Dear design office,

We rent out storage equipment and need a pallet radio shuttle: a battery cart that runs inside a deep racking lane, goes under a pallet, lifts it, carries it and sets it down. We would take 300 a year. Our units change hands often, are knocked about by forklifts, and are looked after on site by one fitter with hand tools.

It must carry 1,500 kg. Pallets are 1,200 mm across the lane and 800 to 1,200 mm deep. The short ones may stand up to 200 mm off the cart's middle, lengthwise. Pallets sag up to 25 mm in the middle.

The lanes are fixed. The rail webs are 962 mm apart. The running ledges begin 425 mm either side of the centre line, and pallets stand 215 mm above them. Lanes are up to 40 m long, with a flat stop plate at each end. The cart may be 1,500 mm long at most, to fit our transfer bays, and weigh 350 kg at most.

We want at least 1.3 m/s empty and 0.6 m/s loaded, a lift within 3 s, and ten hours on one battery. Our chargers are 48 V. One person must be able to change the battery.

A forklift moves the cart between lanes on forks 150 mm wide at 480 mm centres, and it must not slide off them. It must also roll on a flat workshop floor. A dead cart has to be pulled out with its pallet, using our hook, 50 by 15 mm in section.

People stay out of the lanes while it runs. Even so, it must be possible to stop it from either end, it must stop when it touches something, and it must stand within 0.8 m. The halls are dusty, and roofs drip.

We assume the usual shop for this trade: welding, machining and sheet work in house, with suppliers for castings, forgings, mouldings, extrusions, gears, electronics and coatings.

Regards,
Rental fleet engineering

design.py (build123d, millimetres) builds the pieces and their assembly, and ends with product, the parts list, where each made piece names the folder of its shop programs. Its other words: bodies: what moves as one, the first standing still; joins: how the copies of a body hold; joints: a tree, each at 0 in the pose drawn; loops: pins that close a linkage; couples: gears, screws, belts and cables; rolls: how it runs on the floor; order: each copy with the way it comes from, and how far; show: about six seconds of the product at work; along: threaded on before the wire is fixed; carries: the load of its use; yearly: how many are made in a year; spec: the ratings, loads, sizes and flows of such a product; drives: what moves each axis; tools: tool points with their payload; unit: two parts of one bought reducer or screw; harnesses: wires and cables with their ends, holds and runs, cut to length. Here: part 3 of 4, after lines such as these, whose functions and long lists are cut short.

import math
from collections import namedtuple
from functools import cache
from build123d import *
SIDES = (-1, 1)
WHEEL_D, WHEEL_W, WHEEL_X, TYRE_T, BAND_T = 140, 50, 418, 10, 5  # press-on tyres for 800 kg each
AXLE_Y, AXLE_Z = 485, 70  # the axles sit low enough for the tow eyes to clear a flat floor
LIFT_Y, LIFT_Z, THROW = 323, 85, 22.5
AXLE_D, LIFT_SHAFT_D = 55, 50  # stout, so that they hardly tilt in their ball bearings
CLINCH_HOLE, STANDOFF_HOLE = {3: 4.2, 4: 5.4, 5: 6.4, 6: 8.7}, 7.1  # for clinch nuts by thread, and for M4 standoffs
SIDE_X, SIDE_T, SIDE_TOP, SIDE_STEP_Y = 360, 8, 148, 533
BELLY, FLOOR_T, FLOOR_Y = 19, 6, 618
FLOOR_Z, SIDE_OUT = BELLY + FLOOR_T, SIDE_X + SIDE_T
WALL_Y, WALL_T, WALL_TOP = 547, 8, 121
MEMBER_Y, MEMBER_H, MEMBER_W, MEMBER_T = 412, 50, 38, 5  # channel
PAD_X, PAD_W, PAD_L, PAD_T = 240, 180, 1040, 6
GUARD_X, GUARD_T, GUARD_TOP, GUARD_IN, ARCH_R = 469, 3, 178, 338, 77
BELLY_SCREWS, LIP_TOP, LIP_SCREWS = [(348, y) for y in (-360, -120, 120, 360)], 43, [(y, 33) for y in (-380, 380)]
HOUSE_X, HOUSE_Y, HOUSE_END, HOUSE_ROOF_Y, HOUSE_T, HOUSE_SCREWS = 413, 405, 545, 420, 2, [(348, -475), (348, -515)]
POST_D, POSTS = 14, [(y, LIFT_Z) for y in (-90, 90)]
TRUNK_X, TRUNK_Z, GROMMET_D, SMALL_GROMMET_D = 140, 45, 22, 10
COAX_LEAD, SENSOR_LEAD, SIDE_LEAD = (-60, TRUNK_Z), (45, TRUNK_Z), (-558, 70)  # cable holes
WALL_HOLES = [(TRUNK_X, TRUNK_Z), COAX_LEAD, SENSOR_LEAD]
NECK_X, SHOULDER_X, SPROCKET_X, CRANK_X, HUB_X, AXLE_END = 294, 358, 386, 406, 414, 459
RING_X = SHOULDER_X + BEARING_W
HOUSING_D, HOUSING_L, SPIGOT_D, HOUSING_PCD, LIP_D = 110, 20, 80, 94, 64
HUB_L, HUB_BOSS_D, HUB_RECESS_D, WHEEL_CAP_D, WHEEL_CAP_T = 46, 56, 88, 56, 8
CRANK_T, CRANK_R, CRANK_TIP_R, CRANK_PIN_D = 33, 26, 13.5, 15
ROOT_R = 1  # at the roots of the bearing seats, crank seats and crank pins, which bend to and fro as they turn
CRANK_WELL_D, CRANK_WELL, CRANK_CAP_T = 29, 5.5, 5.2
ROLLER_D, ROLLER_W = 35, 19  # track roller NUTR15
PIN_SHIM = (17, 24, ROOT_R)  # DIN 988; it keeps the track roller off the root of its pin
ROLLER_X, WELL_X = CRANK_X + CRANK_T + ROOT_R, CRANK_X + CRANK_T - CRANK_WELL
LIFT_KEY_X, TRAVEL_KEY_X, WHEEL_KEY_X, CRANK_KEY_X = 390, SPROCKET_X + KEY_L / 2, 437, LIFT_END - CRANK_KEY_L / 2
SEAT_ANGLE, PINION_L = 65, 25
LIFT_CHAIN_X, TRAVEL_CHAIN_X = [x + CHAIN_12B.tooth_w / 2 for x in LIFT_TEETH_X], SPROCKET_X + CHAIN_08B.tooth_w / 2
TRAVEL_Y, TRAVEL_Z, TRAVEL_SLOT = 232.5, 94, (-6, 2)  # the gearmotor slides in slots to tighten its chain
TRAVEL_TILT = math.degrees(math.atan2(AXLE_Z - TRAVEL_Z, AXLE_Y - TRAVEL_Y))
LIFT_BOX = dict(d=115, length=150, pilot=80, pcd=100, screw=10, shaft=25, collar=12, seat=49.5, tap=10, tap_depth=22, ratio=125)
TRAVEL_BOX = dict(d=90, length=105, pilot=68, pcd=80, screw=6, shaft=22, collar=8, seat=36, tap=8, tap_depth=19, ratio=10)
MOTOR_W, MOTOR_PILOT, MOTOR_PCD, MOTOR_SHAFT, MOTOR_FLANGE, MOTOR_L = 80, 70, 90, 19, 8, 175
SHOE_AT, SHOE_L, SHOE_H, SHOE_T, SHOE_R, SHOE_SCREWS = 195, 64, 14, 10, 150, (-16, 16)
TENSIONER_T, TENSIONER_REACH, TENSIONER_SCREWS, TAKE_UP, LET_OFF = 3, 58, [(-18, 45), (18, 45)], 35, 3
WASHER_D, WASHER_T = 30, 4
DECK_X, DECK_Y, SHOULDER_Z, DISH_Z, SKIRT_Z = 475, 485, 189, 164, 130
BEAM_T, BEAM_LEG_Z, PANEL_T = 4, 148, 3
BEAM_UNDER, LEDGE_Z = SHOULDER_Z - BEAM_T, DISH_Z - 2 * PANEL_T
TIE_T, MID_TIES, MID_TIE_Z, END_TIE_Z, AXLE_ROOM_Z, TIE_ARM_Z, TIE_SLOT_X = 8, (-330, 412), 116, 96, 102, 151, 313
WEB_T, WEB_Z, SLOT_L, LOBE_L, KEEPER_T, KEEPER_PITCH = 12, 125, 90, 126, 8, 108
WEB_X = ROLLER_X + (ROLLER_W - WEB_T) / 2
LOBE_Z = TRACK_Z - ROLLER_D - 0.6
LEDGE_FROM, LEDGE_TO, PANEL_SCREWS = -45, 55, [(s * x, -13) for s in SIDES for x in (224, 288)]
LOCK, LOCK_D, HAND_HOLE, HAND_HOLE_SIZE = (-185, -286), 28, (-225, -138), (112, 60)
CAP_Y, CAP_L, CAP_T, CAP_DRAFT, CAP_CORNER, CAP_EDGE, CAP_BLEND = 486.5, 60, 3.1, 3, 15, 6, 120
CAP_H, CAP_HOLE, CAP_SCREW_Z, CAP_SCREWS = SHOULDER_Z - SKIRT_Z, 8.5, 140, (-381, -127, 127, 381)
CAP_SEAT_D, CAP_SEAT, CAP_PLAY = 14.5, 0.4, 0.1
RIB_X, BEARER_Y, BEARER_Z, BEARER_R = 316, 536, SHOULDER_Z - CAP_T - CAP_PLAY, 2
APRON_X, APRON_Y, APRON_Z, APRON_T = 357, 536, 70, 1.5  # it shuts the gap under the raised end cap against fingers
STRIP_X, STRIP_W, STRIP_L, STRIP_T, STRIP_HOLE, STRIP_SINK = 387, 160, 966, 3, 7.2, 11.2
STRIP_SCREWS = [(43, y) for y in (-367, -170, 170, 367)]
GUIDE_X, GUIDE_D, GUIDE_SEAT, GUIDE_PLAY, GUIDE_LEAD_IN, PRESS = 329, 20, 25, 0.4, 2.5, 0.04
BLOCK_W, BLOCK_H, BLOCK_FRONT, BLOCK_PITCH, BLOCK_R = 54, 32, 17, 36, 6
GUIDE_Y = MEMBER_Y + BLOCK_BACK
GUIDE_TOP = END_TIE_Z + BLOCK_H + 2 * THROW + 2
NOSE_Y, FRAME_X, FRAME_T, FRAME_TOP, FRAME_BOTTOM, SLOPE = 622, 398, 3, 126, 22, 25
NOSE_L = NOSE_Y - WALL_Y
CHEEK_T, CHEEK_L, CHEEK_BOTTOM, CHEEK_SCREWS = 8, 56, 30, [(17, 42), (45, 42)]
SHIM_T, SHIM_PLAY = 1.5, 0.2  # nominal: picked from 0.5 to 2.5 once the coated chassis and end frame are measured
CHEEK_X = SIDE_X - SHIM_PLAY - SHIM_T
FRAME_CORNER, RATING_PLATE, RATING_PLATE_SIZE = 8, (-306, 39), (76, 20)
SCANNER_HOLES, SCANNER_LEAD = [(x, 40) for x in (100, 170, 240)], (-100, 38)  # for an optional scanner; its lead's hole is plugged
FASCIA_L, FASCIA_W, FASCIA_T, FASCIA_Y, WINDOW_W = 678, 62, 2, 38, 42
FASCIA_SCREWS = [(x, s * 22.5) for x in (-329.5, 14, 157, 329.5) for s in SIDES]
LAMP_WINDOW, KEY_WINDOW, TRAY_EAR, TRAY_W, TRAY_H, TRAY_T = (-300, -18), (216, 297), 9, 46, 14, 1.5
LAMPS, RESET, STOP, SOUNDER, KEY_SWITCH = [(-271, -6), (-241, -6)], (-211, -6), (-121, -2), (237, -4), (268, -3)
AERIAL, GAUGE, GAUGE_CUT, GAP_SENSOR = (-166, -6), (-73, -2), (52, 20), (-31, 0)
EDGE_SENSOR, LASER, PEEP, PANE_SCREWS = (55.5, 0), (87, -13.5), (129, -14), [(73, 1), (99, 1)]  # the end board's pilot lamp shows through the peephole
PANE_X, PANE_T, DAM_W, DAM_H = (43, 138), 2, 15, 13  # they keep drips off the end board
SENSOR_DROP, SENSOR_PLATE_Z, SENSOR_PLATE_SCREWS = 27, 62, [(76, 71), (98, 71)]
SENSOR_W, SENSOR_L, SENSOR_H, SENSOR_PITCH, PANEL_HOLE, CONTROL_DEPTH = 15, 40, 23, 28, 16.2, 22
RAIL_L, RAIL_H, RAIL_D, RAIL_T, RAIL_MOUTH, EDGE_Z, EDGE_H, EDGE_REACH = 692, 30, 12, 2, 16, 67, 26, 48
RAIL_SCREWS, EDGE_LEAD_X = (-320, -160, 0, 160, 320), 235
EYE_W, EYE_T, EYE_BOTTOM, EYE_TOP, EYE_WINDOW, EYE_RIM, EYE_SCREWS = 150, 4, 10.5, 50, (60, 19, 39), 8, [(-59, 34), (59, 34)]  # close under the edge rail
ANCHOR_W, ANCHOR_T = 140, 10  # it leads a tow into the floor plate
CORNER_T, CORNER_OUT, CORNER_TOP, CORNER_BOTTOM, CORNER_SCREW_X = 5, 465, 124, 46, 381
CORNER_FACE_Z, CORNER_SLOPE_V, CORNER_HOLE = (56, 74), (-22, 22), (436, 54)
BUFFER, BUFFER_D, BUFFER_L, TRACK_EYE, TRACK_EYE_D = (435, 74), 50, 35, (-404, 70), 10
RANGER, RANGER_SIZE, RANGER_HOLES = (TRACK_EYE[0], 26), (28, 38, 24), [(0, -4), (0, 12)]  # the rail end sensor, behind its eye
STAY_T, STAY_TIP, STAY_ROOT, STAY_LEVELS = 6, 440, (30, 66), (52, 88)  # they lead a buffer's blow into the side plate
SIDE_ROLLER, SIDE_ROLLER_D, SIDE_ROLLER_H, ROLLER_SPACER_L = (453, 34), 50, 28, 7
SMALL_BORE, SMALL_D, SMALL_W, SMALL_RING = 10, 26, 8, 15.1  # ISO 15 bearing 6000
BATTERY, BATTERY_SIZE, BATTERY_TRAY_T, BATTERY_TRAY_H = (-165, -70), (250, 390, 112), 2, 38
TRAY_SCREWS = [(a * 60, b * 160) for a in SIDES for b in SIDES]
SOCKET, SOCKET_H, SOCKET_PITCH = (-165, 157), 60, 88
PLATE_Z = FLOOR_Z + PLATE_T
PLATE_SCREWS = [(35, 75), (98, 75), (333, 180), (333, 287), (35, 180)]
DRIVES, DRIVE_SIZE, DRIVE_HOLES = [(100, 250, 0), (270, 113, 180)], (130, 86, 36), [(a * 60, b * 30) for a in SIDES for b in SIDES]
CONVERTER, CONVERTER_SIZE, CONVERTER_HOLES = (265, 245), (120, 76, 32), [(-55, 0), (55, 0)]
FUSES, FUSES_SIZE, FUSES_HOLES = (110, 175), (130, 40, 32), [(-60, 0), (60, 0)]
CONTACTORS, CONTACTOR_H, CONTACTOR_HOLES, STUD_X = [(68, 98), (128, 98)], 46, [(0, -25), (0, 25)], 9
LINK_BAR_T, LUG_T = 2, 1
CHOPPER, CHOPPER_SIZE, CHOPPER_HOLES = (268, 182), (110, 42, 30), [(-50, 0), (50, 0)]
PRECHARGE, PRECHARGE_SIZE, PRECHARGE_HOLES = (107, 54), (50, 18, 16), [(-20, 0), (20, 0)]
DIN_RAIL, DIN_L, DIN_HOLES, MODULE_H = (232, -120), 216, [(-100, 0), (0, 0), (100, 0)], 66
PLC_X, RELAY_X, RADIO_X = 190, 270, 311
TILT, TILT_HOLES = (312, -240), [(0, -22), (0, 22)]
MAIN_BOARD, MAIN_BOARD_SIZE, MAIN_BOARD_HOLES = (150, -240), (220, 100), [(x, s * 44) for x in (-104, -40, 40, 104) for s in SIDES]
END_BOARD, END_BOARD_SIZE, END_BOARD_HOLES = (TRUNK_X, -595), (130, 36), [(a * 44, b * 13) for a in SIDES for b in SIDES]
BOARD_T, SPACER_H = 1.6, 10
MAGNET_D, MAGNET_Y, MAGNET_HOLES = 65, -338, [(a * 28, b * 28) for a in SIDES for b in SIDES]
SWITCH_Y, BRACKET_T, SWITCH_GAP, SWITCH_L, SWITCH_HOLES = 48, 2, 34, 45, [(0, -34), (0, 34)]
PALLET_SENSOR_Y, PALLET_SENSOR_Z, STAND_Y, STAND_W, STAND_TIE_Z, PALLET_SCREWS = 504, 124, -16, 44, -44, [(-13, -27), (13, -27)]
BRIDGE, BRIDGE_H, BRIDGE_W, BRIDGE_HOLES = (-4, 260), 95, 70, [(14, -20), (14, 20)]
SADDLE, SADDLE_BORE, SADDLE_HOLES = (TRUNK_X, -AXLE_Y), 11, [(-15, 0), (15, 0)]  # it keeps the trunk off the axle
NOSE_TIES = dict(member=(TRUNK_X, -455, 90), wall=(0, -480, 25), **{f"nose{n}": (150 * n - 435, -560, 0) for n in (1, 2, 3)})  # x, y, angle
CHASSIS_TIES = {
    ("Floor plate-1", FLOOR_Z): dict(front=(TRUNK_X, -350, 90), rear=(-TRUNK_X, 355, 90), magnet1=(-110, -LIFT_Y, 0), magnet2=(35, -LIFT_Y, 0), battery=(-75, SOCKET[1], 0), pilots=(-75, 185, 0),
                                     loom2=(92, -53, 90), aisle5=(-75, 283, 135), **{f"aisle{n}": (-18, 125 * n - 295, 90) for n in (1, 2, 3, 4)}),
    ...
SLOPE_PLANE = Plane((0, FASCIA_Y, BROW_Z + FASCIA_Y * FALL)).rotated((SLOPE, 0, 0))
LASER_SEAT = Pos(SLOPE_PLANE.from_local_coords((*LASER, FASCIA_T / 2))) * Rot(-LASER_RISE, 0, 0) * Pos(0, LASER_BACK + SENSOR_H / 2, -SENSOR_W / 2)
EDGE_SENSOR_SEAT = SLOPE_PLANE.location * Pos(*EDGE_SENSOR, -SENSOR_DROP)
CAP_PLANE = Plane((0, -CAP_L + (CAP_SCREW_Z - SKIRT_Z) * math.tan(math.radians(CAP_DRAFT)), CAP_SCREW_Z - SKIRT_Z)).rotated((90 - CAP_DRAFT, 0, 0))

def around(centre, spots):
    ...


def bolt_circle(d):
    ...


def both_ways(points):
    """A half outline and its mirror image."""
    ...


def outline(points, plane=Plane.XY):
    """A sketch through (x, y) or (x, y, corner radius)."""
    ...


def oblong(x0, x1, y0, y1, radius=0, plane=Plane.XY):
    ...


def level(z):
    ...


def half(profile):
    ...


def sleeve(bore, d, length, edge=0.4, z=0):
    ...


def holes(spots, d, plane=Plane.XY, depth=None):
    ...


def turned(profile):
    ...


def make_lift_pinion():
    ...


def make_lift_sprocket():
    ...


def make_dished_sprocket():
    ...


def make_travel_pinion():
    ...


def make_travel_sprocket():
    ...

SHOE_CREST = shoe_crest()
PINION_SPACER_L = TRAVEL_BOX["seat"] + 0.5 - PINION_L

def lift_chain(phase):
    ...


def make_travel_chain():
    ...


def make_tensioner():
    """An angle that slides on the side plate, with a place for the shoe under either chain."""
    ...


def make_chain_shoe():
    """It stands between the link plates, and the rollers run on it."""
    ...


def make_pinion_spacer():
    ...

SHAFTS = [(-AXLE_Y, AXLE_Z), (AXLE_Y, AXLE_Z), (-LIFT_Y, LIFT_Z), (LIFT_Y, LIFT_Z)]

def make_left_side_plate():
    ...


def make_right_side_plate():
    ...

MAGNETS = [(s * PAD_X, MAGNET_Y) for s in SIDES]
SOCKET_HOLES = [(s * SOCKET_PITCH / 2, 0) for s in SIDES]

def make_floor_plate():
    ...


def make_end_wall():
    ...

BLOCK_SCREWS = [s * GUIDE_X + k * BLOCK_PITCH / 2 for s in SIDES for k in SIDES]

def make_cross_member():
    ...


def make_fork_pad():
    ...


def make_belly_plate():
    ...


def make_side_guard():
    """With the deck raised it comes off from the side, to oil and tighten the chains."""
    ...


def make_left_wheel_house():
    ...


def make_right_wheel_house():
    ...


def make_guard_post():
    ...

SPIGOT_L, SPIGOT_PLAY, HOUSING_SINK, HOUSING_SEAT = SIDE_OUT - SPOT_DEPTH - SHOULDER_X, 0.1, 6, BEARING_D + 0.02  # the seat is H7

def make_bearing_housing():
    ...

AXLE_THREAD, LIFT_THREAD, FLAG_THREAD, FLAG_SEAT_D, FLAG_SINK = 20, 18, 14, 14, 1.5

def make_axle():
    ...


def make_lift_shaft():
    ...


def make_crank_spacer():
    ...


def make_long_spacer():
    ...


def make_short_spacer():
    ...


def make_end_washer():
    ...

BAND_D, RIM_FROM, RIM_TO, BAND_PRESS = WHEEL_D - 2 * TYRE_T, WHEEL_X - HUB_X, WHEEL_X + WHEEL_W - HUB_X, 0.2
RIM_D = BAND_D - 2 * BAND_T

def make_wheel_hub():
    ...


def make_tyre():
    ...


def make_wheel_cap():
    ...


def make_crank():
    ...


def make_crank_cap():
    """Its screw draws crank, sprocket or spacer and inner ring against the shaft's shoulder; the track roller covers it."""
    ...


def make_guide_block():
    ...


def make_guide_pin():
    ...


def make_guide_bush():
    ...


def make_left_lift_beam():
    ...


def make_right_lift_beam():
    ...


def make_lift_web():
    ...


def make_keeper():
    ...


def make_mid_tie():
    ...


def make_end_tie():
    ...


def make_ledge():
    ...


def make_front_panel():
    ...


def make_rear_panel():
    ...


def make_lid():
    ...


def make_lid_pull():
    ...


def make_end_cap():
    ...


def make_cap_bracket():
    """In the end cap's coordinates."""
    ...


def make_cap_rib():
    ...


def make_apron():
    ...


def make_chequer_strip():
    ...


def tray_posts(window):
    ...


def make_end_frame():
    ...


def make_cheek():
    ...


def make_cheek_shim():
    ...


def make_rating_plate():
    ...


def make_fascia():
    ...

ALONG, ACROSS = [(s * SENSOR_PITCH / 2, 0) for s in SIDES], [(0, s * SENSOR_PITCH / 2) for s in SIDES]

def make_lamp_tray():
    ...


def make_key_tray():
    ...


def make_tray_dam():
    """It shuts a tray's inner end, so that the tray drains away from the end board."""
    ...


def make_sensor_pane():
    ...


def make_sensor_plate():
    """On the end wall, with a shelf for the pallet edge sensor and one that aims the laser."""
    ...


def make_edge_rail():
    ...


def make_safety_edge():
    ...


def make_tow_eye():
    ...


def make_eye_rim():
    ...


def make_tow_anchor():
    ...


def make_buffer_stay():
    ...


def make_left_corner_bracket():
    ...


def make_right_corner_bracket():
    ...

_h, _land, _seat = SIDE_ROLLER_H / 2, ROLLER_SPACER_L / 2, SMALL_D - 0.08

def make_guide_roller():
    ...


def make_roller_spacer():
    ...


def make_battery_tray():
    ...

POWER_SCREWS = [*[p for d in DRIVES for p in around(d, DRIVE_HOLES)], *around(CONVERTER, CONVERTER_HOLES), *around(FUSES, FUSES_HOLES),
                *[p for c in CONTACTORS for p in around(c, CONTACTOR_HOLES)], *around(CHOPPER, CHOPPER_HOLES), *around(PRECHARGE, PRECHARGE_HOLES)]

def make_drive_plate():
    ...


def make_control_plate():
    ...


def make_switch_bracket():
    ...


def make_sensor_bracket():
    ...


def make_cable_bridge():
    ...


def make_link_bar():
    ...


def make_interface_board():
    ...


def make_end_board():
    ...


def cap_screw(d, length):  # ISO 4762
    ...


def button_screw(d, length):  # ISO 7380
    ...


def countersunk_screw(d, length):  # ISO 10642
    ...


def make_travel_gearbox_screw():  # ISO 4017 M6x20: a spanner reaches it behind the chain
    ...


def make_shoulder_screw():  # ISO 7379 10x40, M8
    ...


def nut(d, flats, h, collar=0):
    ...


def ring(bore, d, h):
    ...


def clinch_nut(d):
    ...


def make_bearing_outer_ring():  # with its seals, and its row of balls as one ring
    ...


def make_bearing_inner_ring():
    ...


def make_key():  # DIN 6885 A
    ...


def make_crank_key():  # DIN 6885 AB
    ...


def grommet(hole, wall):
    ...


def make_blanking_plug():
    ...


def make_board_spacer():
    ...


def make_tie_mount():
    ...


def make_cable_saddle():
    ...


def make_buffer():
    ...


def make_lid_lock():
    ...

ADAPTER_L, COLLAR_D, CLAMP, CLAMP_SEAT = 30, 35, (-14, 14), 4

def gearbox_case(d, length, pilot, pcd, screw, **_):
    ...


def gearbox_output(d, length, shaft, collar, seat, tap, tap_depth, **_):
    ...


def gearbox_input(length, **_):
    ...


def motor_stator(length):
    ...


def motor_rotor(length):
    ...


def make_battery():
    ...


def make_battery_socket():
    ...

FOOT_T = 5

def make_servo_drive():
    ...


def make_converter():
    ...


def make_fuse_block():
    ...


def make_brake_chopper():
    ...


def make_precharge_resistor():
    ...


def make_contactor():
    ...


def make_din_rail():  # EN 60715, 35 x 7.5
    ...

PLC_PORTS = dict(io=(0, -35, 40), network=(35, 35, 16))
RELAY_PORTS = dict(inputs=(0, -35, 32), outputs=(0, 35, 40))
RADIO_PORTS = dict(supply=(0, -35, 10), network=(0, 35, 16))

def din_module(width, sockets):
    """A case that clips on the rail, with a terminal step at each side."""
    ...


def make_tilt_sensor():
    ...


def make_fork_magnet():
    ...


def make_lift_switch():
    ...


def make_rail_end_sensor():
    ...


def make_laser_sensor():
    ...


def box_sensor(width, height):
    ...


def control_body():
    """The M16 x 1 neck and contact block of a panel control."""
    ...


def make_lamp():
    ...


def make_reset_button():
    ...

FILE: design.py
def make_stop_button():
    with BuildPart() as part:
        revolve(half([(0, 0), (20, 0), (20, 5), (14, 5), (14, 13), (30, 13), (30, 23), (0, 23)]), Axis.Z)
        fillet(part.edges().filter_by(GeomType.CIRCLE).sort_by(Axis.Z)[-1], 6)
        control_body()
    return part.part


def make_sounder():
    with BuildPart() as part:
        revolve(half([(0, 0), (23, 0), (21, 11, 2), (4, 11), (4, 8), (0, 8)]), Axis.Z)
        control_body()
    return part.part


def make_key_switch():
    with BuildPart() as part:
        revolve(half([(0, 0), (21, 0), (21, 6, 1.5), (13, 6), (13, 8), (0, 8)]), Axis.Z)
        extrude(outline(both_ways([(3.5, 8), (3.5, 11), (9, 13, 3), (9, 28, 6)]), Plane.YZ), 1.2, both=True)
        holes([(0, 23)], 4, Plane.YZ)
        control_body()
    return part.part


def make_gauge():
    x, y = GAUGE_CUT[0] / 2 - 0.1, GAUGE_CUT[1] / 2 - 0.1
    with BuildPart() as part:
        extrude(oblong(-x - 3, x + 3, -y - 3, y + 3, 3), 7)
        extrude(oblong(-17, 17, -6, 6, 1, level(6)), 1, mode=Mode.SUBTRACT)
        holes([(-23, 0), (23, 0)], 5, level(7), 1)
        extrude(oblong(-x, x, -y, y), -18)
        for s in SIDES:  # snap arms
            extrude(outline([(s * x, -TRAY_T), (s * (x + 0.7), -TRAY_T), (s * x, -6)], Plane.XZ), 4, both=True)
            extrude(oblong(s * (x - 2.4), s * (x - 1.2), -y, y), -15, mode=Mode.SUBTRACT)
    return part.part


def make_aerial():
    with BuildPart() as part:
        extrude(oblong(-10, 10, -11, 11, 3), 10)
        fillet(part.faces().sort_by(Axis.Z)[-1].edges(), 2)
        extrude(oblong(-19, 19, -11, 11, 4), 3)
        holes(ALONG, 3.4)
    return part.part


# ---------------------------------------------------------------- where each copy stands
UP, DOWN, RIGHT, LEFT, FORWARD, BACK = (0, 0, 1), (0, 0, -1), (1, 0, 0), (-1, 0, 0), (0, -1, 0), (0, 1, 0)


def at(x, y, z, way=UP):
    return Plane((x, y, z), x_dir=BACK if way[0] else RIGHT, z_dir=way).location


def on_shaft(side, x, y, z, turn=0):
    """z points out of that side, and x (the keyway) up."""
    return Pos(side * x, y, z) * Rot(turn, 0, 0) * Plane((0, 0, 0), x_dir=UP, z_dir=(side, 0, 0)).location


def lying(spots, z, way=UP):
    return [at(x, y, z, way) for x, y in spots]


def facing(spots, y, way=FORWARD):
    return [at(x, y, z, way) for x, z in spots]


def at_ends(*places):
    return [end * place for end in ENDS for place in places]


def on_noses(*places):
    return at_ends(*[NOSE * place for place in places])


def on_slopes(*places):
    return on_noses(*[SLOPE_PLANE.location * place for place in places])


def stations(which, x):
    return [on_shaft(s, x, y, z, turn) for s, y, z, turn in which]


ENDS, NOSE, CAP = [Location(), Rot(0, 0, 180)], Pos(0, -NOSE_Y, 0), Pos(0, -CAP_Y, SKIRT_Z)  # the far end is the near one turned round
WHEELS = [(s, y, z, TRAVEL_TILT) for y, z in SHAFTS[:2] for s in SIDES]
CRANKS = [(s, y, z, 0) for y, z in SHAFTS[2:] for s in SIDES]
CRANK_PINS = [p * Pos(-THROW, 0, 0) for p in stations(CRANKS, ROLLER_X)]
LIFT_FACE, TRAVEL_FACE, TRAVEL_TURN = on_shaft(1, SIDE_X, 0, LIFT_Z), on_shaft(-1, SIDE_X, TRAVEL_Y, TRAVEL_Z), Rot(0, 0, -TRAVEL_TILT)
LIFT_FLANGE, TRAVEL_FLANGE = LIFT_FACE * Pos(0, 0, -LIFT_BOX["length"]), TRAVEL_FACE * Pos(0, 0, -TRAVEL_BOX["length"])
GUIDES, SIDE_ROLLERS = [(s * GUIDE_X, -GUIDE_Y) for s in SIDES], [(s * SIDE_ROLLER[0], SIDE_ROLLER[1]) for s in SIDES]
SIDE_ROLLER_Z = CORNER_TOP - CORNER_T - 1.5 * ROLLER_SPACER_L - SMALL_W
ROLLER_BEARINGS = on_noses(*[Pos(x, y, SIDE_ROLLER_Z + z) for x, y in SIDE_ROLLERS for z in (_land, -_land - SMALL_W)])
BUFFERS, TRAY_FLOOR = [(s * BUFFER[0], BUFFER[1]) for s in SIDES], TRAY_T - TRAY_H
CORNER_FACE, CORNER_SLOPE = [[(s * CORNER_SCREW_X, v) for s in SIDES for v in row] for row in (CORNER_FACE_Z, CORNER_SLOPE_V)]
TRAY_POSTS = tray_posts(LAMP_WINDOW) + tray_posts(KEY_WINDOW)
STRIPS = [Pos(s * STRIP_X, 0, SHOULDER_Z) * Rot(0, 0, 90 - 90 * s) for s in SIDES]
STUDS, STUD_Z = [(x + s * STUD_X, y) for x, y in CONTACTORS for s in SIDES], PLATE_Z + CONTACTOR_H
BOARD_SPACERS = lying(around(MAIN_BOARD, MAIN_BOARD_HOLES), PLATE_Z) + at_ends(*lying(around(END_BOARD, END_BOARD_HOLES), FLOOR_Z))
QUARTER = Rot(0, 0, 90)
LIFT_CHAINS = [at(x, 0, LIFT_Z, RIGHT) * Rot(0, 0, turn) for x, turn in zip(LIFT_CHAIN_X, (180, 0))]
SHOES = [chain * Pos(*SHOE_CREST) for chain in LIFT_CHAINS]  # on the strands that the load leaves slack
MOUNTS = {f"{name} {k}": (end * Location((x, y, FLOOR_Z), a), "Floor plate-1") for k, end in enumerate(ENDS, 1) for name, (x, y, a) in NOSE_TIES.items()}
MOUNTS |= {name: (Location((x, y, z), a), base) for (base, z), ties in CHASSIS_TIES.items() for name, (x, y, a) in ties.items()}

PLACES = {
    "Floor plate": [Pos(0, 0, BELLY)],
    "Left side plate": [at(-SIDE_OUT, 0, 0, RIGHT)],
    "Right side plate": [at(SIDE_X, 0, 0, RIGHT)],
    "End wall": at_ends(at(0, WALL_T - WALL_Y, 0, FORWARD)),
    "Cross member": at_ends(at(0, -MEMBER_Y, FLOOR_Z + MEMBER_H / 2, BACK)),
    "Buffer stay": on_noses(*[Pos(0, 0, z + STAY_T * (s < 0)) * Rot(0, 90 - 90 * s, 0) for s in SIDES for z in STAY_LEVELS]),
    "Left wheel house": ENDS,
    "Right wheel house": ENDS,
    "Wheel house screw": at_ends(*lying(both_ways(HOUSE_SCREWS), BELLY - HOUSE_T, DOWN)),
    "Fork pad": lying([(s * PAD_X, 0) for s in SIDES], BELLY - PAD_T),
    "Belly plate": at_ends(Pos(GUARD_X, 0, 0)),
    "Belly nut": at_ends(*[at(GUARD_X - 2 * GUARD_T, y, z, LEFT) for y, z in LIP_SCREWS]),
    "Side guard": at_ends(at(GUARD_X - GUARD_T, 0, 0, RIGHT)),
    "Guard post": at_ends(*[at(SIDE_OUT, y, z, RIGHT) for y, z in POSTS]),
    "Post screw": at_ends(*[at(SIDE_X, y, z, LEFT) for y, z in POSTS]),
    "Guard screw": at_ends(*[at(GUARD_X, y, z, RIGHT) for y, z in POSTS + LIP_SCREWS]),
    "Belly screw": at_ends(*lying(BELLY_SCREWS, BELLY - GUARD_T, DOWN)),
    "Member grommet": at_ends(at(TRUNK_X, -MEMBER_Y, TRUNK_Z, BACK)),
    "Wall grommet": at_ends(*facing(WALL_HOLES, -WALL_Y, BACK)),
    "Small grommet": at_ends(at(-SIDE_X, *SIDE_LEAD, LEFT)),
    "Bearing housing": [on_shaft(s, SHOULDER_X, y, z) for s, y, z, _ in WHEELS + CRANKS],
    "Housing screw": [on_shaft(s, SHOULDER_X + HOUSING_L - HOUSING_SINK, y + a, z + b) for s, y, z, _ in WHEELS + CRANKS for a, b in bolt_circle(HOUSING_PCD)],
    "Bearing outer ring": stations(WHEELS + CRANKS, SHOULDER_X),
    "Bearing inner ring": stations(WHEELS + CRANKS, SHOULDER_X),
    "Axle": stations(WHEELS[1::2], 0),
    "Lift shaft": stations(CRANKS[1::2], 0),
    "Long spacer": stations([WHEELS[0], WHEELS[1], WHEELS[3]], RING_X),
    "Crank spacer": stations(CRANKS[::2], RING_X),
    "Short spacer": stations([WHEELS[2]], RING_X),
    "Key": stations(WHEELS, WHEEL_KEY_X) + stations([WHEELS[2]], TRAVEL_KEY_X) + [p * Rot(0, 0, a) for p in stations(CRANKS[1::2], LIFT_KEY_X) for a in (0, 180)],
    "Wheel hub": stations(WHEELS, HUB_X),
    "Tyre": stations(WHEELS, WHEEL_X),
    "Tyre band": stations(WHEELS, WHEEL_X),
    "Wheel cap": stations(WHEELS, HUB_X + HUB_L),
    "Wheel screw": stations(WHEELS, HUB_X + HUB_L + WHEEL_CAP_T),
    "Travel sprocket": [on_shaft(1, -HUB_X, AXLE_Y, AXLE_Z, TRAVEL_TILT)],
    "Travel pinion": [TRAVEL_FACE * TRAVEL_TURN * Pos(0, 0, TRAVEL_BOX["collar"])],
    "Travel chain": [at(-TRAVEL_CHAIN_X, TRAVEL_Y, TRAVEL_Z, RIGHT) * Rot(0, 0, TRAVEL_TILT)],
    "Travel gearbox": [TRAVEL_FACE],
    "Travel gearbox output": [TRAVEL_FACE * TRAVEL_TURN],
    "Travel gearbox input": [TRAVEL_FLANGE],
    "Travel motor": [TRAVEL_FLANGE],
    "Travel rotor": [TRAVEL_FLANGE],
    "Travel gearbox washer": [TRAVEL_FACE * p for p in lying(bolt_circle(TRAVEL_BOX["pcd"]), SIDE_T)],
    "Lift sprocket": stations([CRANKS[1]], RING_X),
    "Dished sprocket": stations([CRANKS[3]], RING_X),
    "Lift pinion": [LIFT_FACE * Pos(0, 0, LIFT_BOX["collar"] + k * PINION_L) for k in (0, 1)],
    "Lift chain": LIFT_CHAINS[:1],
    "Rear lift chain": LIFT_CHAINS[1:],
    "Lift gearbox": [LIFT_FACE],
    "Lift gearbox output": [LIFT_FACE],
    "Lift gearbox input": [LIFT_FLANGE],
    "Lift motor": [LIFT_FLANGE],
    "Lift rotor": [LIFT_FLANGE],
    "Lift gearbox screw": [LIFT_FACE * p for p in lying(bolt_circle(LIFT_BOX["pcd"]), SIDE_T)],
    "Clamp screw": [f * facing([CLAMP], -CLAMP_SEAT)[0] for f in (TRAVEL_FLANGE, LIFT_FLANGE)],
    "Motor screw": [f * p for f in (TRAVEL_FLANGE, LIFT_FLANGE) for p in lying(bolt_circle(MOTOR_PCD), -MOTOR_FLANGE, DOWN)],
    "Pinion spacer": [TRAVEL_FACE * TRAVEL_TURN * Pos(0, 0, TRAVEL_BOX["collar"] + PINION_L)],
    "Pinion washer": [LIFT_FACE * Pos(0, 0, LIFT_BOX["collar"] + 2 * PINION_L)],
    "End washer": [TRAVEL_FACE * Pos(0, 0, TRAVEL_BOX["collar"] + PINION_L + PINION_SPACER_L), *at_ends(*lying(GUIDES, GUIDE_TOP))],
    "Tensioner": [shoe * Pos(0, 0, SIDE_OUT - x) for shoe, x in zip(SHOES, LIFT_CHAIN_X)],
    "Chain shoe": SHOES,
    "Shoe screw": [shoe * at(u, -SHOE_H - TENSIONER_T, 0, FORWARD) for shoe in SHOES for u in SHOE_SCREWS],
    "Crank": stations(CRANKS, CRANK_X),
    "Crank key": stations(CRANKS, CRANK_KEY_X),
    "Crank cap": stations(CRANKS, WELL_X),
    "Crank screw": stations(CRANKS, WELL_X + CRANK_CAP_T),
    "Crank pin shim": [p * Pos(0, 0, -ROOT_R) for p in CRANK_PINS],
    "Track roller inner ring": CRANK_PINS,
    "Track roller outer ring": [p * Pos(0, 0, 0.5) for p in CRANK_PINS],
    "Crank pin washer": [p * Pos(0, 0, ROLLER_W) for p in CRANK_PINS],
    "Crank pin screw": [p * Pos(0, 0, ROLLER_W + 1.6) for p in CRANK_PINS],
    "Flag screw": [at(0, LIFT_SHAFT_D / 2 - FLAG_SINK - LIFT_Y, LIFT_Z, BACK)],
    "Guide block": at_ends(*[p * Rot(0, 0, 180) for p in lying(GUIDES, FLOOR_Z)]) + at_ends(*lying(GUIDES, END_TIE_Z)),
    "Block screw": at_ends(*facing([(x, FLOOR_Z + BLOCK_H / 2) for x in BLOCK_SCREWS], MEMBER_T - MEMBER_Y, BACK))
    + at_ends(*facing([(x, END_TIE_Z + BLOCK_H / 2) for x in BLOCK_SCREWS], -DECK_Y)),
    "Guide pin": at_ends(*lying(GUIDES, FLOOR_Z)),
    "Guide bush": lying(GUIDES, END_TIE_Z),
    "Left lift beam": [Pos(-STRIP_X, 0, SHOULDER_Z)],
    "Right lift beam": [Pos(STRIP_X, 0, SHOULDER_Z)],
    "Lift web": at_ends(at(WEB_X, 0, 0, RIGHT)),
    "Keeper": lying([(s * (WEB_X + WEB_T / 2), y) for s, y, *_ in CRANKS], LOBE_Z, DOWN),
    "Mid tie": [at(0, y + TIE_T / 2, 0, FORWARD) for y in MID_TIES],
    "End tie": at_ends(at(0, TIE_T - DECK_Y, 0, FORWARD)),
    "Ledge": [Pos(0, y, LEDGE_Z) for y in MID_TIES],
    "Cap bracket": at_ends(CAP),
    "Cap rib": at_ends(*[at(s * RIB_X - TIE_T / 2, 0, 0, RIGHT) for s in SIDES]),
    "Apron": at_ends(at(0, APRON_T - APRON_Y, 0, FORWARD)),
    "Front panel": [Pos(0, MID_TIES[0], DISH_Z - PANEL_T)],
    "Rear panel": [Pos(0, MID_TIES[1], DISH_Z - PANEL_T)],
    "Panel screw": [p for y in MID_TIES for p in lying(around((0, y), PANEL_SCREWS), DISH_Z)],
    "Lid": [Pos(0, 0, DISH_Z)],
    "Lid pull": lying([HAND_HOLE], DISH_Z - PANEL_T),
    "Lid lock": lying([LOCK], DISH_Z),
    "End cap": at_ends(CAP),
    "Cap washer": at_ends(*[CAP * CAP_PLANE.location * Pos(x, 0, -CAP_SEAT) for x in CAP_SCREWS]),
    "Chequer strip": STRIPS,
    "Strip screw": [strip * p for strip in STRIPS for p in lying(STRIP_SCREWS, STRIP_T)],
    "End frame": at_ends(NOSE),
    "Cheek": on_noses(*[at(s * (CHEEK_X - CHEEK_T / 2) - CHEEK_T / 2, 0, 0, RIGHT) for s in SIDES]),
    "Cheek shim": on_noses(*[at(s * (CHEEK_X + SHIM_T / 2) - SHIM_T / 2, 0, 0, RIGHT) for s in SIDES]),
    "Rating plate": [NOSE * facing([RATING_PLATE], 0)[0]],
    "Blanking plug": on_noses(*facing([SCANNER_LEAD], 0)),
    "Cheek screw": on_noses(*[at(s * SIDE_OUT, y, z, (s, 0, 0)) for s in SIDES for y, z in CHEEK_SCREWS]),
    "Strip nut": [strip * p for strip in STRIPS for p in lying(STRIP_SCREWS, -BEAM_T, DOWN)],
    "Ledge nut": [p for y in MID_TIES for p in lying(around((0, y), PANEL_SCREWS), LEDGE_Z, DOWN)],
    "Lid nut": lying([LOCK], LEDGE_Z, DOWN),
    "Bracket nut": at_ends(*[CAP * CAP_PLANE.location * at(x, 0, -CAP_T - CAP_PLAY - PANEL_T, DOWN) for x in CAP_SCREWS]),
    "Fascia nut": on_slopes(*lying(FASCIA_SCREWS, -FRAME_T, DOWN)),
    "Rail nut": on_noses(*facing([(x, EDGE_Z) for x in RAIL_SCREWS], FRAME_T, BACK)),
    "Aerial nut": on_slopes(*lying(around(AERIAL, ALONG), -TRAY_H, DOWN)),
    "Corner nut": on_noses(*facing(CORNER_FACE, FRAME_T, BACK), *[SLOPE_PLANE.location * p for p in lying(CORNER_SLOPE, -FRAME_T, DOWN)]),
    "Edge rail": on_noses(at(0, 0, EDGE_Z, FORWARD)),
    "Safety edge": on_noses(at(0, 0, EDGE_Z, FORWARD)),
    "Edge grommet": on_noses(at(EDGE_LEAD_X, -RAIL_T, EDGE_Z, BACK)),
    "Rail screw": on_noses(*facing([(x, EDGE_Z) for x in RAIL_SCREWS], -RAIL_T)),
    "Tow eye": on_noses(at(0, 0, 0, FORWARD)),
    "Eye rim": on_noses(at(0, -EYE_T, 0, FORWARD)),
    "Eye screw": on_noses(*facing(EYE_SCREWS, -EYE_T)),
    "Tow anchor": on_noses(at(0, FRAME_T + ANCHOR_T, 0, FORWARD)),
    "Left corner bracket": at_ends(NOSE),
    "Right corner bracket": at_ends(NOSE),
    "Corner screw": on_noses(*facing(CORNER_FACE, -CORNER_T), *[SLOPE_PLANE.location * p for p in lying(CORNER_SLOPE, CORNER_T)]),
    "Buffer": on_noses(*facing(BUFFERS, -CORNER_T)),
    "Buffer nut": on_noses(*facing(BUFFERS, 0, BACK)),
    "Guide roller": on_noses(*lying(SIDE_ROLLERS, SIDE_ROLLER_Z)),
    "Roller bearing outer ring": ROLLER_BEARINGS,
    "Roller bearing inner ring": ROLLER_BEARINGS,
    "Roller spacer": on_noses(*[Pos(x, y, SIDE_ROLLER_Z - _land + k * (SMALL_W + ROLLER_SPACER_L)) for x, y in SIDE_ROLLERS for k in (1, 0, -1)]),

    "Shoulder screw": on_noses(*lying(SIDE_ROLLERS, CORNER_TOP)),
    "Roller nut": on_noses(*lying(SIDE_ROLLERS, SIDE_ROLLER_Z - 3 * _land - SMALL_W, DOWN)),
    "Rail end sensor": on_noses(*lying([RANGER], STAY_LEVELS[0] + STAY_T)),
    "Rail sensor screw": on_noses(*lying(around(RANGER, RANGER_HOLES), STAY_LEVELS[0], DOWN)),
    "Fascia": on_slopes(Location()),
    "Fascia screw": on_slopes(*lying(FASCIA_SCREWS, FASCIA_T)),
    "Tray screw": on_slopes(*lying(TRAY_POSTS + PANE_SCREWS, FASCIA_T)),
    "Lamp tray": on_slopes(Location()),
    "Key tray": on_slopes(Location()),
    "Tray dam": on_slopes(*lying(TRAY_POSTS[1:3], TRAY_FLOOR)),
    "Sensor pane": on_slopes(Pos(0, 0, -PANE_T)),
    "Pane nut": on_slopes(*lying(PANE_SCREWS, -PANE_T, DOWN)),
    "Sensor plate": at_ends(NOSE),
    "Sensor plate screw": on_noses(*facing(SENSOR_PLATE_SCREWS, NOSE_L - BRACKET_T)),
    "Short standoff": on_slopes(*lying(TRAY_POSTS, -TRAY_H)),
    **{name: on_slopes(Pos(*spot, TRAY_FLOOR)) for name, spot in [("Fault lamp", LAMPS[0]), ("Run lamp", LAMPS[1]), ("Reset button", RESET), ("Emergency stop", STOP),
                                                                  ("Sounder", SOUNDER), ("Key switch", KEY_SWITCH), ("Battery gauge", GAUGE), ("Aerial", AERIAL)]},
    "Panel nut": on_slopes(*lying([*LAMPS, RESET, STOP, SOUNDER, KEY_SWITCH], -TRAY_H, DOWN)),
    "Aerial screw": on_slopes(*lying(around(AERIAL, ALONG), TRAY_FLOOR + 3)),
    "Gap sensor": on_slopes(Pos(*GAP_SENSOR, TRAY_FLOOR) * QUARTER),
    "Pallet edge sensor": on_noses(EDGE_SENSOR_SEAT * QUARTER),
    "Laser sensor": on_noses(LASER_SEAT),
    "Pallet sensor": at_ends(Pos(0, -PALLET_SENSOR_Y, PALLET_SENSOR_Z)),
    "Sensor bracket": at_ends(Pos(0, -PALLET_SENSOR_Y, PALLET_SENSOR_Z)),
    "Sensor screw": on_noses(*[SLOPE_PLANE.location * p for p in lying(around(GAP_SENSOR, ACROSS), -TRAY_H, DOWN)],
                             *[seat * p for seat in (EDGE_SENSOR_SEAT * QUARTER, LASER_SEAT) for p in lying(ALONG, -BRACKET_T, DOWN)]),
    "Pallet sensor screw": at_ends(*lying(around((0, -PALLET_SENSOR_Y), ALONG), PALLET_SENSOR_Z - BRACKET_T, DOWN)),
    "Bracket screw": at_ends(*lying(around((0, -PALLET_SENSOR_Y), PALLET_SCREWS), FLOOR_Z + BRACKET_T)),
    "Battery tray": lying([BATTERY], FLOOR_Z),
    "Battery": lying([BATTERY], FLOOR_Z + BATTERY_TRAY_T),
    "Battery socket": lying([SOCKET], FLOOR_Z),
    "Floor screw": lying(around(BATTERY, TRAY_SCREWS) + around((0, -LIFT_Y), SWITCH_HOLES) + around(BRIDGE, BRIDGE_HOLES), FLOOR_Z + BATTERY_TRAY_T),
    "Cable bridge": lying([BRIDGE], FLOOR_Z),
    "Cable saddle": at_ends(*lying([SADDLE], FLOOR_Z)),
    "Saddle screw": at_ends(*lying(around(SADDLE, SADDLE_HOLES), FLOOR_Z + BRACKET_T)),
    "Fork magnet": lying(MAGNETS, FLOOR_Z),
    "Flange screw": lying([p for m in MAGNETS for p in around(m, MAGNET_HOLES)] + around(SOCKET, SOCKET_HOLES), FLOOR_Z + 5),
    "Switch bracket": [Pos(0, -LIFT_Y, FLOOR_Z)],
    "Lift switch": [at(0, s * SWITCH_GAP - LIFT_Y, LIFT_Z, (0, -s, 0)) for s in SIDES],
    "Switch nut": [at(0, s * y - LIFT_Y, LIFT_Z, (0, s * k, 0)) for s in SIDES for y, k in ((SWITCH_Y, 1), (SWITCH_Y - BRACKET_T, -1))],
    "Drive plate": [Pos(0, 0, FLOOR_Z)],
    "Control plate": [Pos(0, 0, FLOOR_Z)],
    "Plate screw": lying([(x, s * y) for s in SIDES for x, y in PLATE_SCREWS], PLATE_Z),
    "Servo drive": [Location((x, y, PLATE_Z), turn) for x, y, turn in DRIVES],
    "Converter": lying([CONVERTER], PLATE_Z),
    "Fuse block": lying([FUSES], PLATE_Z),
    "Contactor": lying(CONTACTORS, PLATE_Z),
    "Brake chopper": lying([CHOPPER], PLATE_Z),
    "Precharge resistor": lying([PRECHARGE], PLATE_Z),
    "Link bar": [Pos((STUDS[1][0] + STUDS[2][0]) / 2, STUDS[1][1], STUD_Z)],
    "Stud nut": [Pos(x, y, STUD_Z + t) for (x, y), t in zip(STUDS, (LUG_T, LINK_BAR_T + LUG_T, LINK_BAR_T, 2 * LUG_T))],
    "Unit screw": lying(POWER_SCREWS, PLATE_Z + FOOT_T),
    "DIN rail": lying([DIN_RAIL], PLATE_Z),
    "DIN rail screw": lying(around(DIN_RAIL, DIN_HOLES), PLATE_Z + 1),
    "PLC": [Pos(PLC_X, DIN_RAIL[1], PLATE_Z)],
    "Safety relay": [Pos(RELAY_X, DIN_RAIL[1], PLATE_Z)],
    "Radio": [Pos(RADIO_X, DIN_RAIL[1], PLATE_Z)],
    "Tilt sensor": lying([TILT], PLATE_Z),
    "Tilt sensor screw": lying(around(TILT, TILT_HOLES), PLATE_Z + FOOT_T),
    "Interface board": lying([MAIN_BOARD], PLATE_Z + SPACER_H),
    "End board": at_ends(*lying([END_BOARD], FLOOR_Z + SPACER_H)),
    "Board spacer": BOARD_SPACERS,
    "Board screw": [p * Pos(0, 0, SPACER_H + BOARD_T) for p in BOARD_SPACERS],
    "Tie mount": [place for place, _ in MOUNTS.values()],
}
PLACES["End screw"] = [p * Pos(0, 0, WASHER_T) for p in PLACES["End washer"]]
PLACES["Travel gearbox screw"] = [p * Pos(0, 0, 1.6) for p in PLACES["Travel gearbox washer"]]
PLACES["Tensioner washer"] = [p * q for p in PLACES["Tensioner"] for q in lying(TENSIONER_SCREWS, TENSIONER_T)]
PLACES["Tensioner screw"] = [p * Pos(0, 0, 1.6) for p in PLACES["Tensioner washer"]]
PLACES["Pinion screw"] = [p * Pos(0, 0, WASHER_T) for p in PLACES["Pinion washer"]]
PLACES["Keeper screw"] = [p * Pos(0, s * KEEPER_PITCH / 2, KEEPER_T) for p in PLACES["Keeper"] for s in SIDES]
PLACES["Cap screw"] = [p * Pos(0, 0, 1.6) for p in PLACES["Cap washer"]]


def placed(name, piece):
    return [place * piece for place in PLACES[name]]


if __name__ == "__main__":
    assembly = Compound(children=[
        *placed("Floor plate", make_floor_plate()),  # Floor plate
        *placed("Left side plate", make_left_side_plate()),  # Left side plate
        *placed("Right side plate", make_right_side_plate()),  # Right side plate
        *placed("End wall", make_end_wall()),  # End wall
        *placed("Cross member", make_cross_member()),  # Cross member
        *placed("Buffer stay", make_buffer_stay()),  # Buffer stay
        *placed("Left wheel house", make_left_wheel_house()),  # Left wheel house
        *placed("Right wheel house", make_right_wheel_house()),  # Right wheel house
        *placed("Wheel house screw", button_screw(5, 8)),  # Wheel house screw
        *placed("Fork pad", make_fork_pad()),  # Fork pad
        *placed("Belly plate", make_belly_plate()),  # Belly plate
        *placed("Belly nut", clinch_nut(6)),  # Belly nut
        *placed("Side guard", make_side_guard()),  # Side guard
        *placed("Guard post", make_guard_post()),  # Guard post
        *placed("Post screw", cap_screw(6, 16)),  # Post screw
        *placed("Guard screw", button_screw(6, 12)),  # Guard screw
        *placed("Belly screw", button_screw(5, 8)),  # Belly screw
        *placed("Member grommet", grommet(GROMMET_D, MEMBER_T)),  # Member grommet
        *placed("Wall grommet", grommet(GROMMET_D, WALL_T)),  # Wall grommet
        *placed("Small grommet", grommet(SMALL_GROMMET_D, SIDE_T)),  # Small grommet
        *placed("Bearing housing", make_bearing_housing()),  # Bearing housing
        *placed("Housing screw", cap_screw(6, 12)),  # Housing screw
        *placed("Bearing outer ring", make_bearing_outer_ring()),  # Bearing outer ring
        *placed("Bearing inner ring", make_bearing_inner_ring()),  # Bearing inner ring
        *placed("Axle", make_axle()),  # Axle
        *placed("Lift shaft", make_lift_shaft()),  # Lift shaft
        *placed("Long spacer", make_long_spacer()),  # Long spacer
        *placed("Crank spacer", make_crank_spacer()),  # Crank spacer
        *placed("Short spacer", make_short_spacer()),  # Short spacer
        *placed("Key", make_key()),  # Key
        *placed("Wheel hub", make_wheel_hub()),  # Wheel hub
        *placed("Tyre", make_tyre()),  # Tyre
        *placed("Tyre band", ring(RIM_D, BAND_D, WHEEL_W)),  # Tyre band
        *placed("Wheel cap", make_wheel_cap()),  # Wheel cap
        *placed("Wheel screw", countersunk_screw(10, 25)),  # Wheel screw
        *placed("Travel sprocket", make_travel_sprocket()),  # Travel sprocket
        *placed("Travel pinion", make_travel_pinion()),  # Travel pinion
        *placed("Travel chain", make_travel_chain()),  # Travel chain
        *placed("Travel gearbox", gearbox_case(**TRAVEL_BOX)),  # Travel gearbox
        *placed("Travel gearbox output", gearbox_output(**TRAVEL_BOX)),  # Travel gearbox output
        *placed("Travel gearbox input", gearbox_input(**TRAVEL_BOX)),  # Travel gearbox input
        *placed("Travel motor", motor_stator(MOTOR_L)),  # Travel motor
        *placed("Travel rotor", motor_rotor(MOTOR_L)),  # Travel rotor
        *placed("Travel gearbox washer", ring(6.4, 12, 1.6)),  # Travel gearbox washer
        *placed("Travel gearbox screw", make_travel_gearbox_screw()),  # Travel gearbox screw
        *placed("Lift sprocket", make_lift_sprocket()),  # Lift sprocket
        *placed("Dished sprocket", make_dished_sprocket()),  # Dished sprocket
        *placed("Lift pinion", make_lift_pinion()),  # Lift pinion
        *placed("Lift chain", lift_chain(0)),  # Lift chain
        *placed("Rear lift chain", lift_chain(0.5)),  # Rear lift chain
        *placed("Lift gearbox", gearbox_case(**LIFT_BOX)),  # Lift gearbox
        *placed("Lift gearbox output", gearbox_output(**LIFT_BOX)),  # Lift gearbox output
        *placed("Lift gearbox input", gearbox_input(**LIFT_BOX)),  # Lift gearbox input
        *placed("Lift motor", motor_stator(MOTOR_L)),  # Lift motor
        *placed("Lift rotor", motor_rotor(MOTOR_L)),  # Lift rotor
        *placed("Lift gearbox screw", cap_screw(10, 20)),  # Lift gearbox screw
        *placed("Clamp screw", cap_screw(4, 12)),  # Clamp screw
        *placed("Motor screw", cap_screw(6, 20)),  # Motor screw
        *placed("End washer", make_end_washer()),  # End washer
        *placed("Tensioner", make_tensioner()),  # Tensioner
        *placed("Chain shoe", make_chain_shoe()),  # Chain shoe
        *placed("Shoe screw", button_screw(4, 10)),  # Shoe screw
        *placed("Tensioner washer", ring(6.4, 12, 1.6)),  # Tensioner washer
        *placed("Pinion spacer", make_pinion_spacer()),  # Pinion spacer
        *placed("Pinion washer", ring(10.5, 28, WASHER_T)),  # Pinion washer
        *placed("Pinion screw", cap_screw(10, 20)),  # Pinion screw
        *placed("Crank", make_crank()),  # Crank
        *placed("Crank key", make_crank_key()),  # Crank key
        *placed("Crank cap", make_crank_cap()),  # Crank cap
        *placed("Crank screw", countersunk_screw(8, 20)),  # Crank screw
        *placed("Crank pin shim", ring(*PIN_SHIM)),  # Crank pin shim
        *placed("Track roller inner ring", turned(sleeve(CRANK_PIN_D, 22, ROLLER_W, 0.3))),  # Track roller inner ring
        *placed("Track roller outer ring", turned(sleeve(22.1, ROLLER_D, ROLLER_W - 1, 0.6))),  # Track roller outer ring
        *placed("Crank pin washer", ring(6.4, 18, 1.6)),  # Crank pin washer
        *placed("Crank pin screw", button_screw(6, 12)),  # Crank pin screw
        *placed("Flag screw", cap_screw(8, 10)),  # Flag screw
        *placed("Guide block", make_guide_block()),  # Guide block
        *placed("Block screw", cap_screw(8, 20)),  # Block screw
        *placed("Guide pin", make_guide_pin()),  # Guide pin
        *placed("Guide bush", make_guide_bush()),  # Guide bush
        *placed("Left lift beam", make_left_lift_beam()),  # Left lift beam
        *placed("Right lift beam", make_right_lift_beam()),  # Right lift beam
        *placed("Lift web", make_lift_web()),  # Lift web
        *placed("Keeper", make_keeper()),  # Keeper
        *placed("Mid tie", make_mid_tie()),  # Mid tie
        *placed("End tie", make_end_tie()),  # End tie
        *placed("Ledge", make_ledge()),  # Ledge
        *placed("Cap bracket", make_cap_bracket()),  # Cap bracket
        *placed("Cap rib", make_cap_rib()),  # Cap rib
        *placed("Apron", make_apron()),  # Apron
        *placed("Front panel", make_front_panel()),  # Front panel
        *placed("Rear panel", make_rear_panel()),  # Rear panel
        *placed("Panel screw", button_screw(5, 10)),  # Panel screw
        *placed("Lid", make_lid()),  # Lid
        *placed("Lid pull", make_lid_pull()),  # Lid pull
        *placed("Lid lock", make_lid_lock()),  # Lid lock
        *placed("End cap", make_end_cap()),  # End cap
        *placed("Cap washer", ring(6.4, 12, 1.6)),  # Cap washer
        *placed("Chequer strip", make_chequer_strip()),  # Chequer strip
        *placed("Strip screw", countersunk_screw(5, 10)),  # Strip screw
        *placed("End frame", make_end_frame()),  # End frame
        *placed("Cheek", make_cheek()),  # Cheek
        *placed("Cheek shim", make_cheek_shim()),  # Cheek shim
        *placed("Rating plate", make_rating_plate()),  # Rating plate
        *placed("Blanking plug", make_blanking_plug()),  # Blanking plug
        *placed("Cheek screw", cap_screw(8, 16)),  # Cheek screw
        *placed("Strip nut", clinch_nut(5)),  # Strip nut
        *placed("Ledge nut", clinch_nut(5)),  # Ledge nut
        *placed("Lid nut", clinch_nut(6)),  # Lid nut
        *placed("Bracket nut", clinch_nut(6)),  # Bracket nut
        *placed("Fascia nut", clinch_nut(4)),  # Fascia nut
        *placed("Rail nut", clinch_nut(5)),  # Rail nut
        *placed("Aerial nut", clinch_nut(3)),  # Aerial nut
        *placed("Corner nut", clinch_nut(6)),  # Corner nut
        *placed("Edge rail", make_edge_rail()),  # Edge rail
        *placed("Safety edge", make_safety_edge()),  # Safety edge
        *placed("Edge grommet", grommet(SMALL_GROMMET_D, RAIL_T + FRAME_T)),  # Edge grommet
        *placed("Rail screw", button_screw(5, 8)),  # Rail screw
        *placed("Tow eye", make_tow_eye()),  # Tow eye
        *placed("Eye rim", make_eye_rim()),  # Eye rim
        *placed("Eye screw", button_screw(8, 16)),  # Eye screw
        *placed("Tow anchor", make_tow_anchor()),  # Tow anchor
        *placed("Left corner bracket", make_left_corner_bracket()),  # Left corner bracket
        *placed("Right corner bracket", make_right_corner_bracket()),  # Right corner bracket
        *placed("Corner screw", button_screw(6, 12)),  # Corner screw
        *placed("Buffer", make_buffer()),  # Buffer
        *placed("Buffer nut", nut(10, 16, 8.4, 3)),  # Buffer nut
        *placed("Guide roller", make_guide_roller()),  # Guide roller
        *placed("Roller bearing outer ring", turned([(SMALL_RING + 0.6, 0), (SMALL_D, 0, 0.3), (SMALL_D, SMALL_W, 0.3), (SMALL_RING + 0.6, SMALL_W)])),  # Roller bearing outer ring
        *placed("Roller bearing inner ring", ring(SMALL_BORE, SMALL_RING, SMALL_W)),  # Roller bearing inner ring
        *placed("Roller spacer", make_roller_spacer()),  # Roller spacer
        *placed("Shoulder screw", make_shoulder_screw()),  # Shoulder screw
        *placed("Roller nut", nut(8, 13, 6.8, 2.4)),  # Roller nut
        *placed("Rail end sensor", make_rail_end_sensor()),  # Rail end sensor
        *placed("Rail sensor screw", button_screw(4, 10)),  # Rail sensor screw
        *placed("Fascia", make_fascia()),  # Fascia
        *placed("Fascia screw", button_screw(4, 8)),  # Fascia screw
        *placed("Tray screw", button_screw(4, 8)),  # Tray screw
        *placed("Lamp tray", make_lamp_tray()),  # Lamp tray
        *placed("Key tray", make_key_tray()),  # Key tray
        *placed("Tray dam", make_tray_dam()),  # Tray dam
        *placed("Sensor pane", make_sensor_pane()),  # Sensor pane
        *placed("Pane nut", nut(4, 7, 3.2)),  # Pane nut
        *placed("Sensor plate", make_sensor_plate()),  # Sensor plate
        *placed("Sensor plate screw", button_screw(5, 8)),  # Sensor plate screw
        *placed("Short standoff", ring(4, STANDOFF_HOLE, TRAY_H)),  # Short standoff
        *placed("Fault lamp", make_lamp()),  # Fault lamp
        *placed("Run lamp", make_lamp()),  # Run lamp
        *placed("Reset button", make_reset_button()),  # Reset button
        *placed("Emergency stop", make_stop_button()),  # Emergency stop
        *placed("Sounder", make_sounder()),  # Sounder
        *placed("Key switch", make_key_switch()),  # Key switch
        *placed("Battery gauge", make_gauge()),  # Battery gauge
        *placed("Aerial", make_aerial()),  # Aerial
        *placed("Panel nut", nut(16, 19, 3)),  # Panel nut
        *placed("Aerial screw", button_screw(3, 8)),  # Aerial screw
        *placed("Gap sensor", box_sensor(17, -TRAY_FLOOR)),  # Gap sensor
        *placed("Pallet edge sensor", box_sensor(SENSOR_W, SENSOR_H)),  # Pallet edge sensor
        *placed("Laser sensor", make_laser_sensor()),  # Laser sensor
        *placed("Pallet sensor", box_sensor(SENSOR_W, SENSOR_H)),  # Pallet sensor
        *placed("Sensor bracket", make_sensor_bracket()),  # Sensor bracket
        *placed("Sensor screw", button_screw(3, 6)),  # Sensor screw
        *placed("Pallet sensor screw", button_screw(3, 6)),  # Pallet sensor screw
        *placed("Bracket screw", button_screw(5, 8)),  # Bracket screw
        *placed("Battery tray", make_battery_tray()),  # Battery tray
        *placed("Battery", make_battery()),  # Battery
        *placed("Battery socket", make_battery_socket()),  # Battery socket
        *placed("Floor screw", button_screw(5, 8)),  # Floor screw
        *placed("Cable bridge", make_cable_bridge()),  # Cable bridge
        *placed("Cable saddle", make_cable_saddle()),  # Cable saddle
        *placed("Saddle screw", button_screw(5, 8)),  # Saddle screw
        *placed("Fork magnet", make_fork_magnet()),  # Fork magnet
        *placed("Flange screw", cap_screw(5, 10)),  # Flange screw
        *placed("Switch bracket", make_switch_bracket()),  # Switch bracket
        *placed("Lift switch", make_lift_switch()),  # Lift switch
        *placed("Switch nut", nut(12, 18, 6)),  # Switch nut
        *placed("Drive plate", make_drive_plate()),  # Drive plate
        *placed("Control plate", make_control_plate()),  # Control plate
        *placed("Plate screw", cap_screw(5, 12)),  # Plate screw
        *placed("Servo drive", make_servo_drive()),  # Servo drive
        *placed("Converter", make_converter()),  # Converter
        *placed("Fuse block", make_fuse_block()),  # Fuse block
        *placed("Contactor", make_contactor()),  # Contactor
        *placed("Brake chopper", make_brake_chopper()),  # Brake chopper
        *placed("Precharge resistor", make_precharge_resistor()),  # Precharge resistor
        *placed("Link bar", make_link_bar()),  # Link bar
        *placed("Stud nut", nut(5, 8, 4.7)),  # Stud nut
        *placed("Unit screw", cap_screw(4, 10)),  # Unit screw
        *placed("DIN rail", make_din_rail()),  # DIN rail
        *placed("DIN rail screw", button_screw(4, 6)),  # DIN rail screw
        *placed("PLC", din_module(110, PLC_PORTS)),  # PLC
        *placed("Safety relay", din_module(45, RELAY_PORTS)),  # Safety relay
        *placed("Radio", din_module(32, RADIO_PORTS)),  # Radio
        *placed("Tilt sensor", make_tilt_sensor()),  # Tilt sensor
        *placed("Tilt sensor screw", cap_screw(4, 10)),  # Tilt sensor screw
        *placed("Interface board", make_interface_board()),  # Interface board
        *placed("End board", make_end_board()),  # End board
        *placed("Board spacer", make_board_spacer()),  # Board spacer
        *placed("Board screw", button_screw(3, 6)),  # Board screw
        *placed("Tie mount", make_tie_mount()),  # Tie mount
        *placed("End screw", button_screw(8, 16)),  # End screw
        *placed("Tensioner screw", cap_screw(6, 12)),  # Tensioner screw
        *placed("Keeper screw", cap_screw(6, 20)),  # Keeper screw
        *placed("Cap screw", button_screw(6, 12)),  # Cap screw
    ])


# ---------------------------------------------------------------- the product
def copies(name, *numbers):
    return [f"{name}-{n}" for n in numbers or range(1, len(PLACES[name]) + 1)]


def share(name, k, of=2):
    """The copies that belong to the k-th of several like units."""
    n = len(PLACES[name]) // of
    return copies(name)[(k - 1) * n:k * n]


def place_of(copy):
    name, _, n = copy.rpartition("-")
    return PLACES[name][int(n) - 1]


def spot(place, *point):
    return [round(v, 3) for v in (place * Pos(*(point or (0, 0, 0)))).position]


def heading(place, way=UP):
    return [round(v, 6) for v in (place * Pos(*way)).position - place.position]
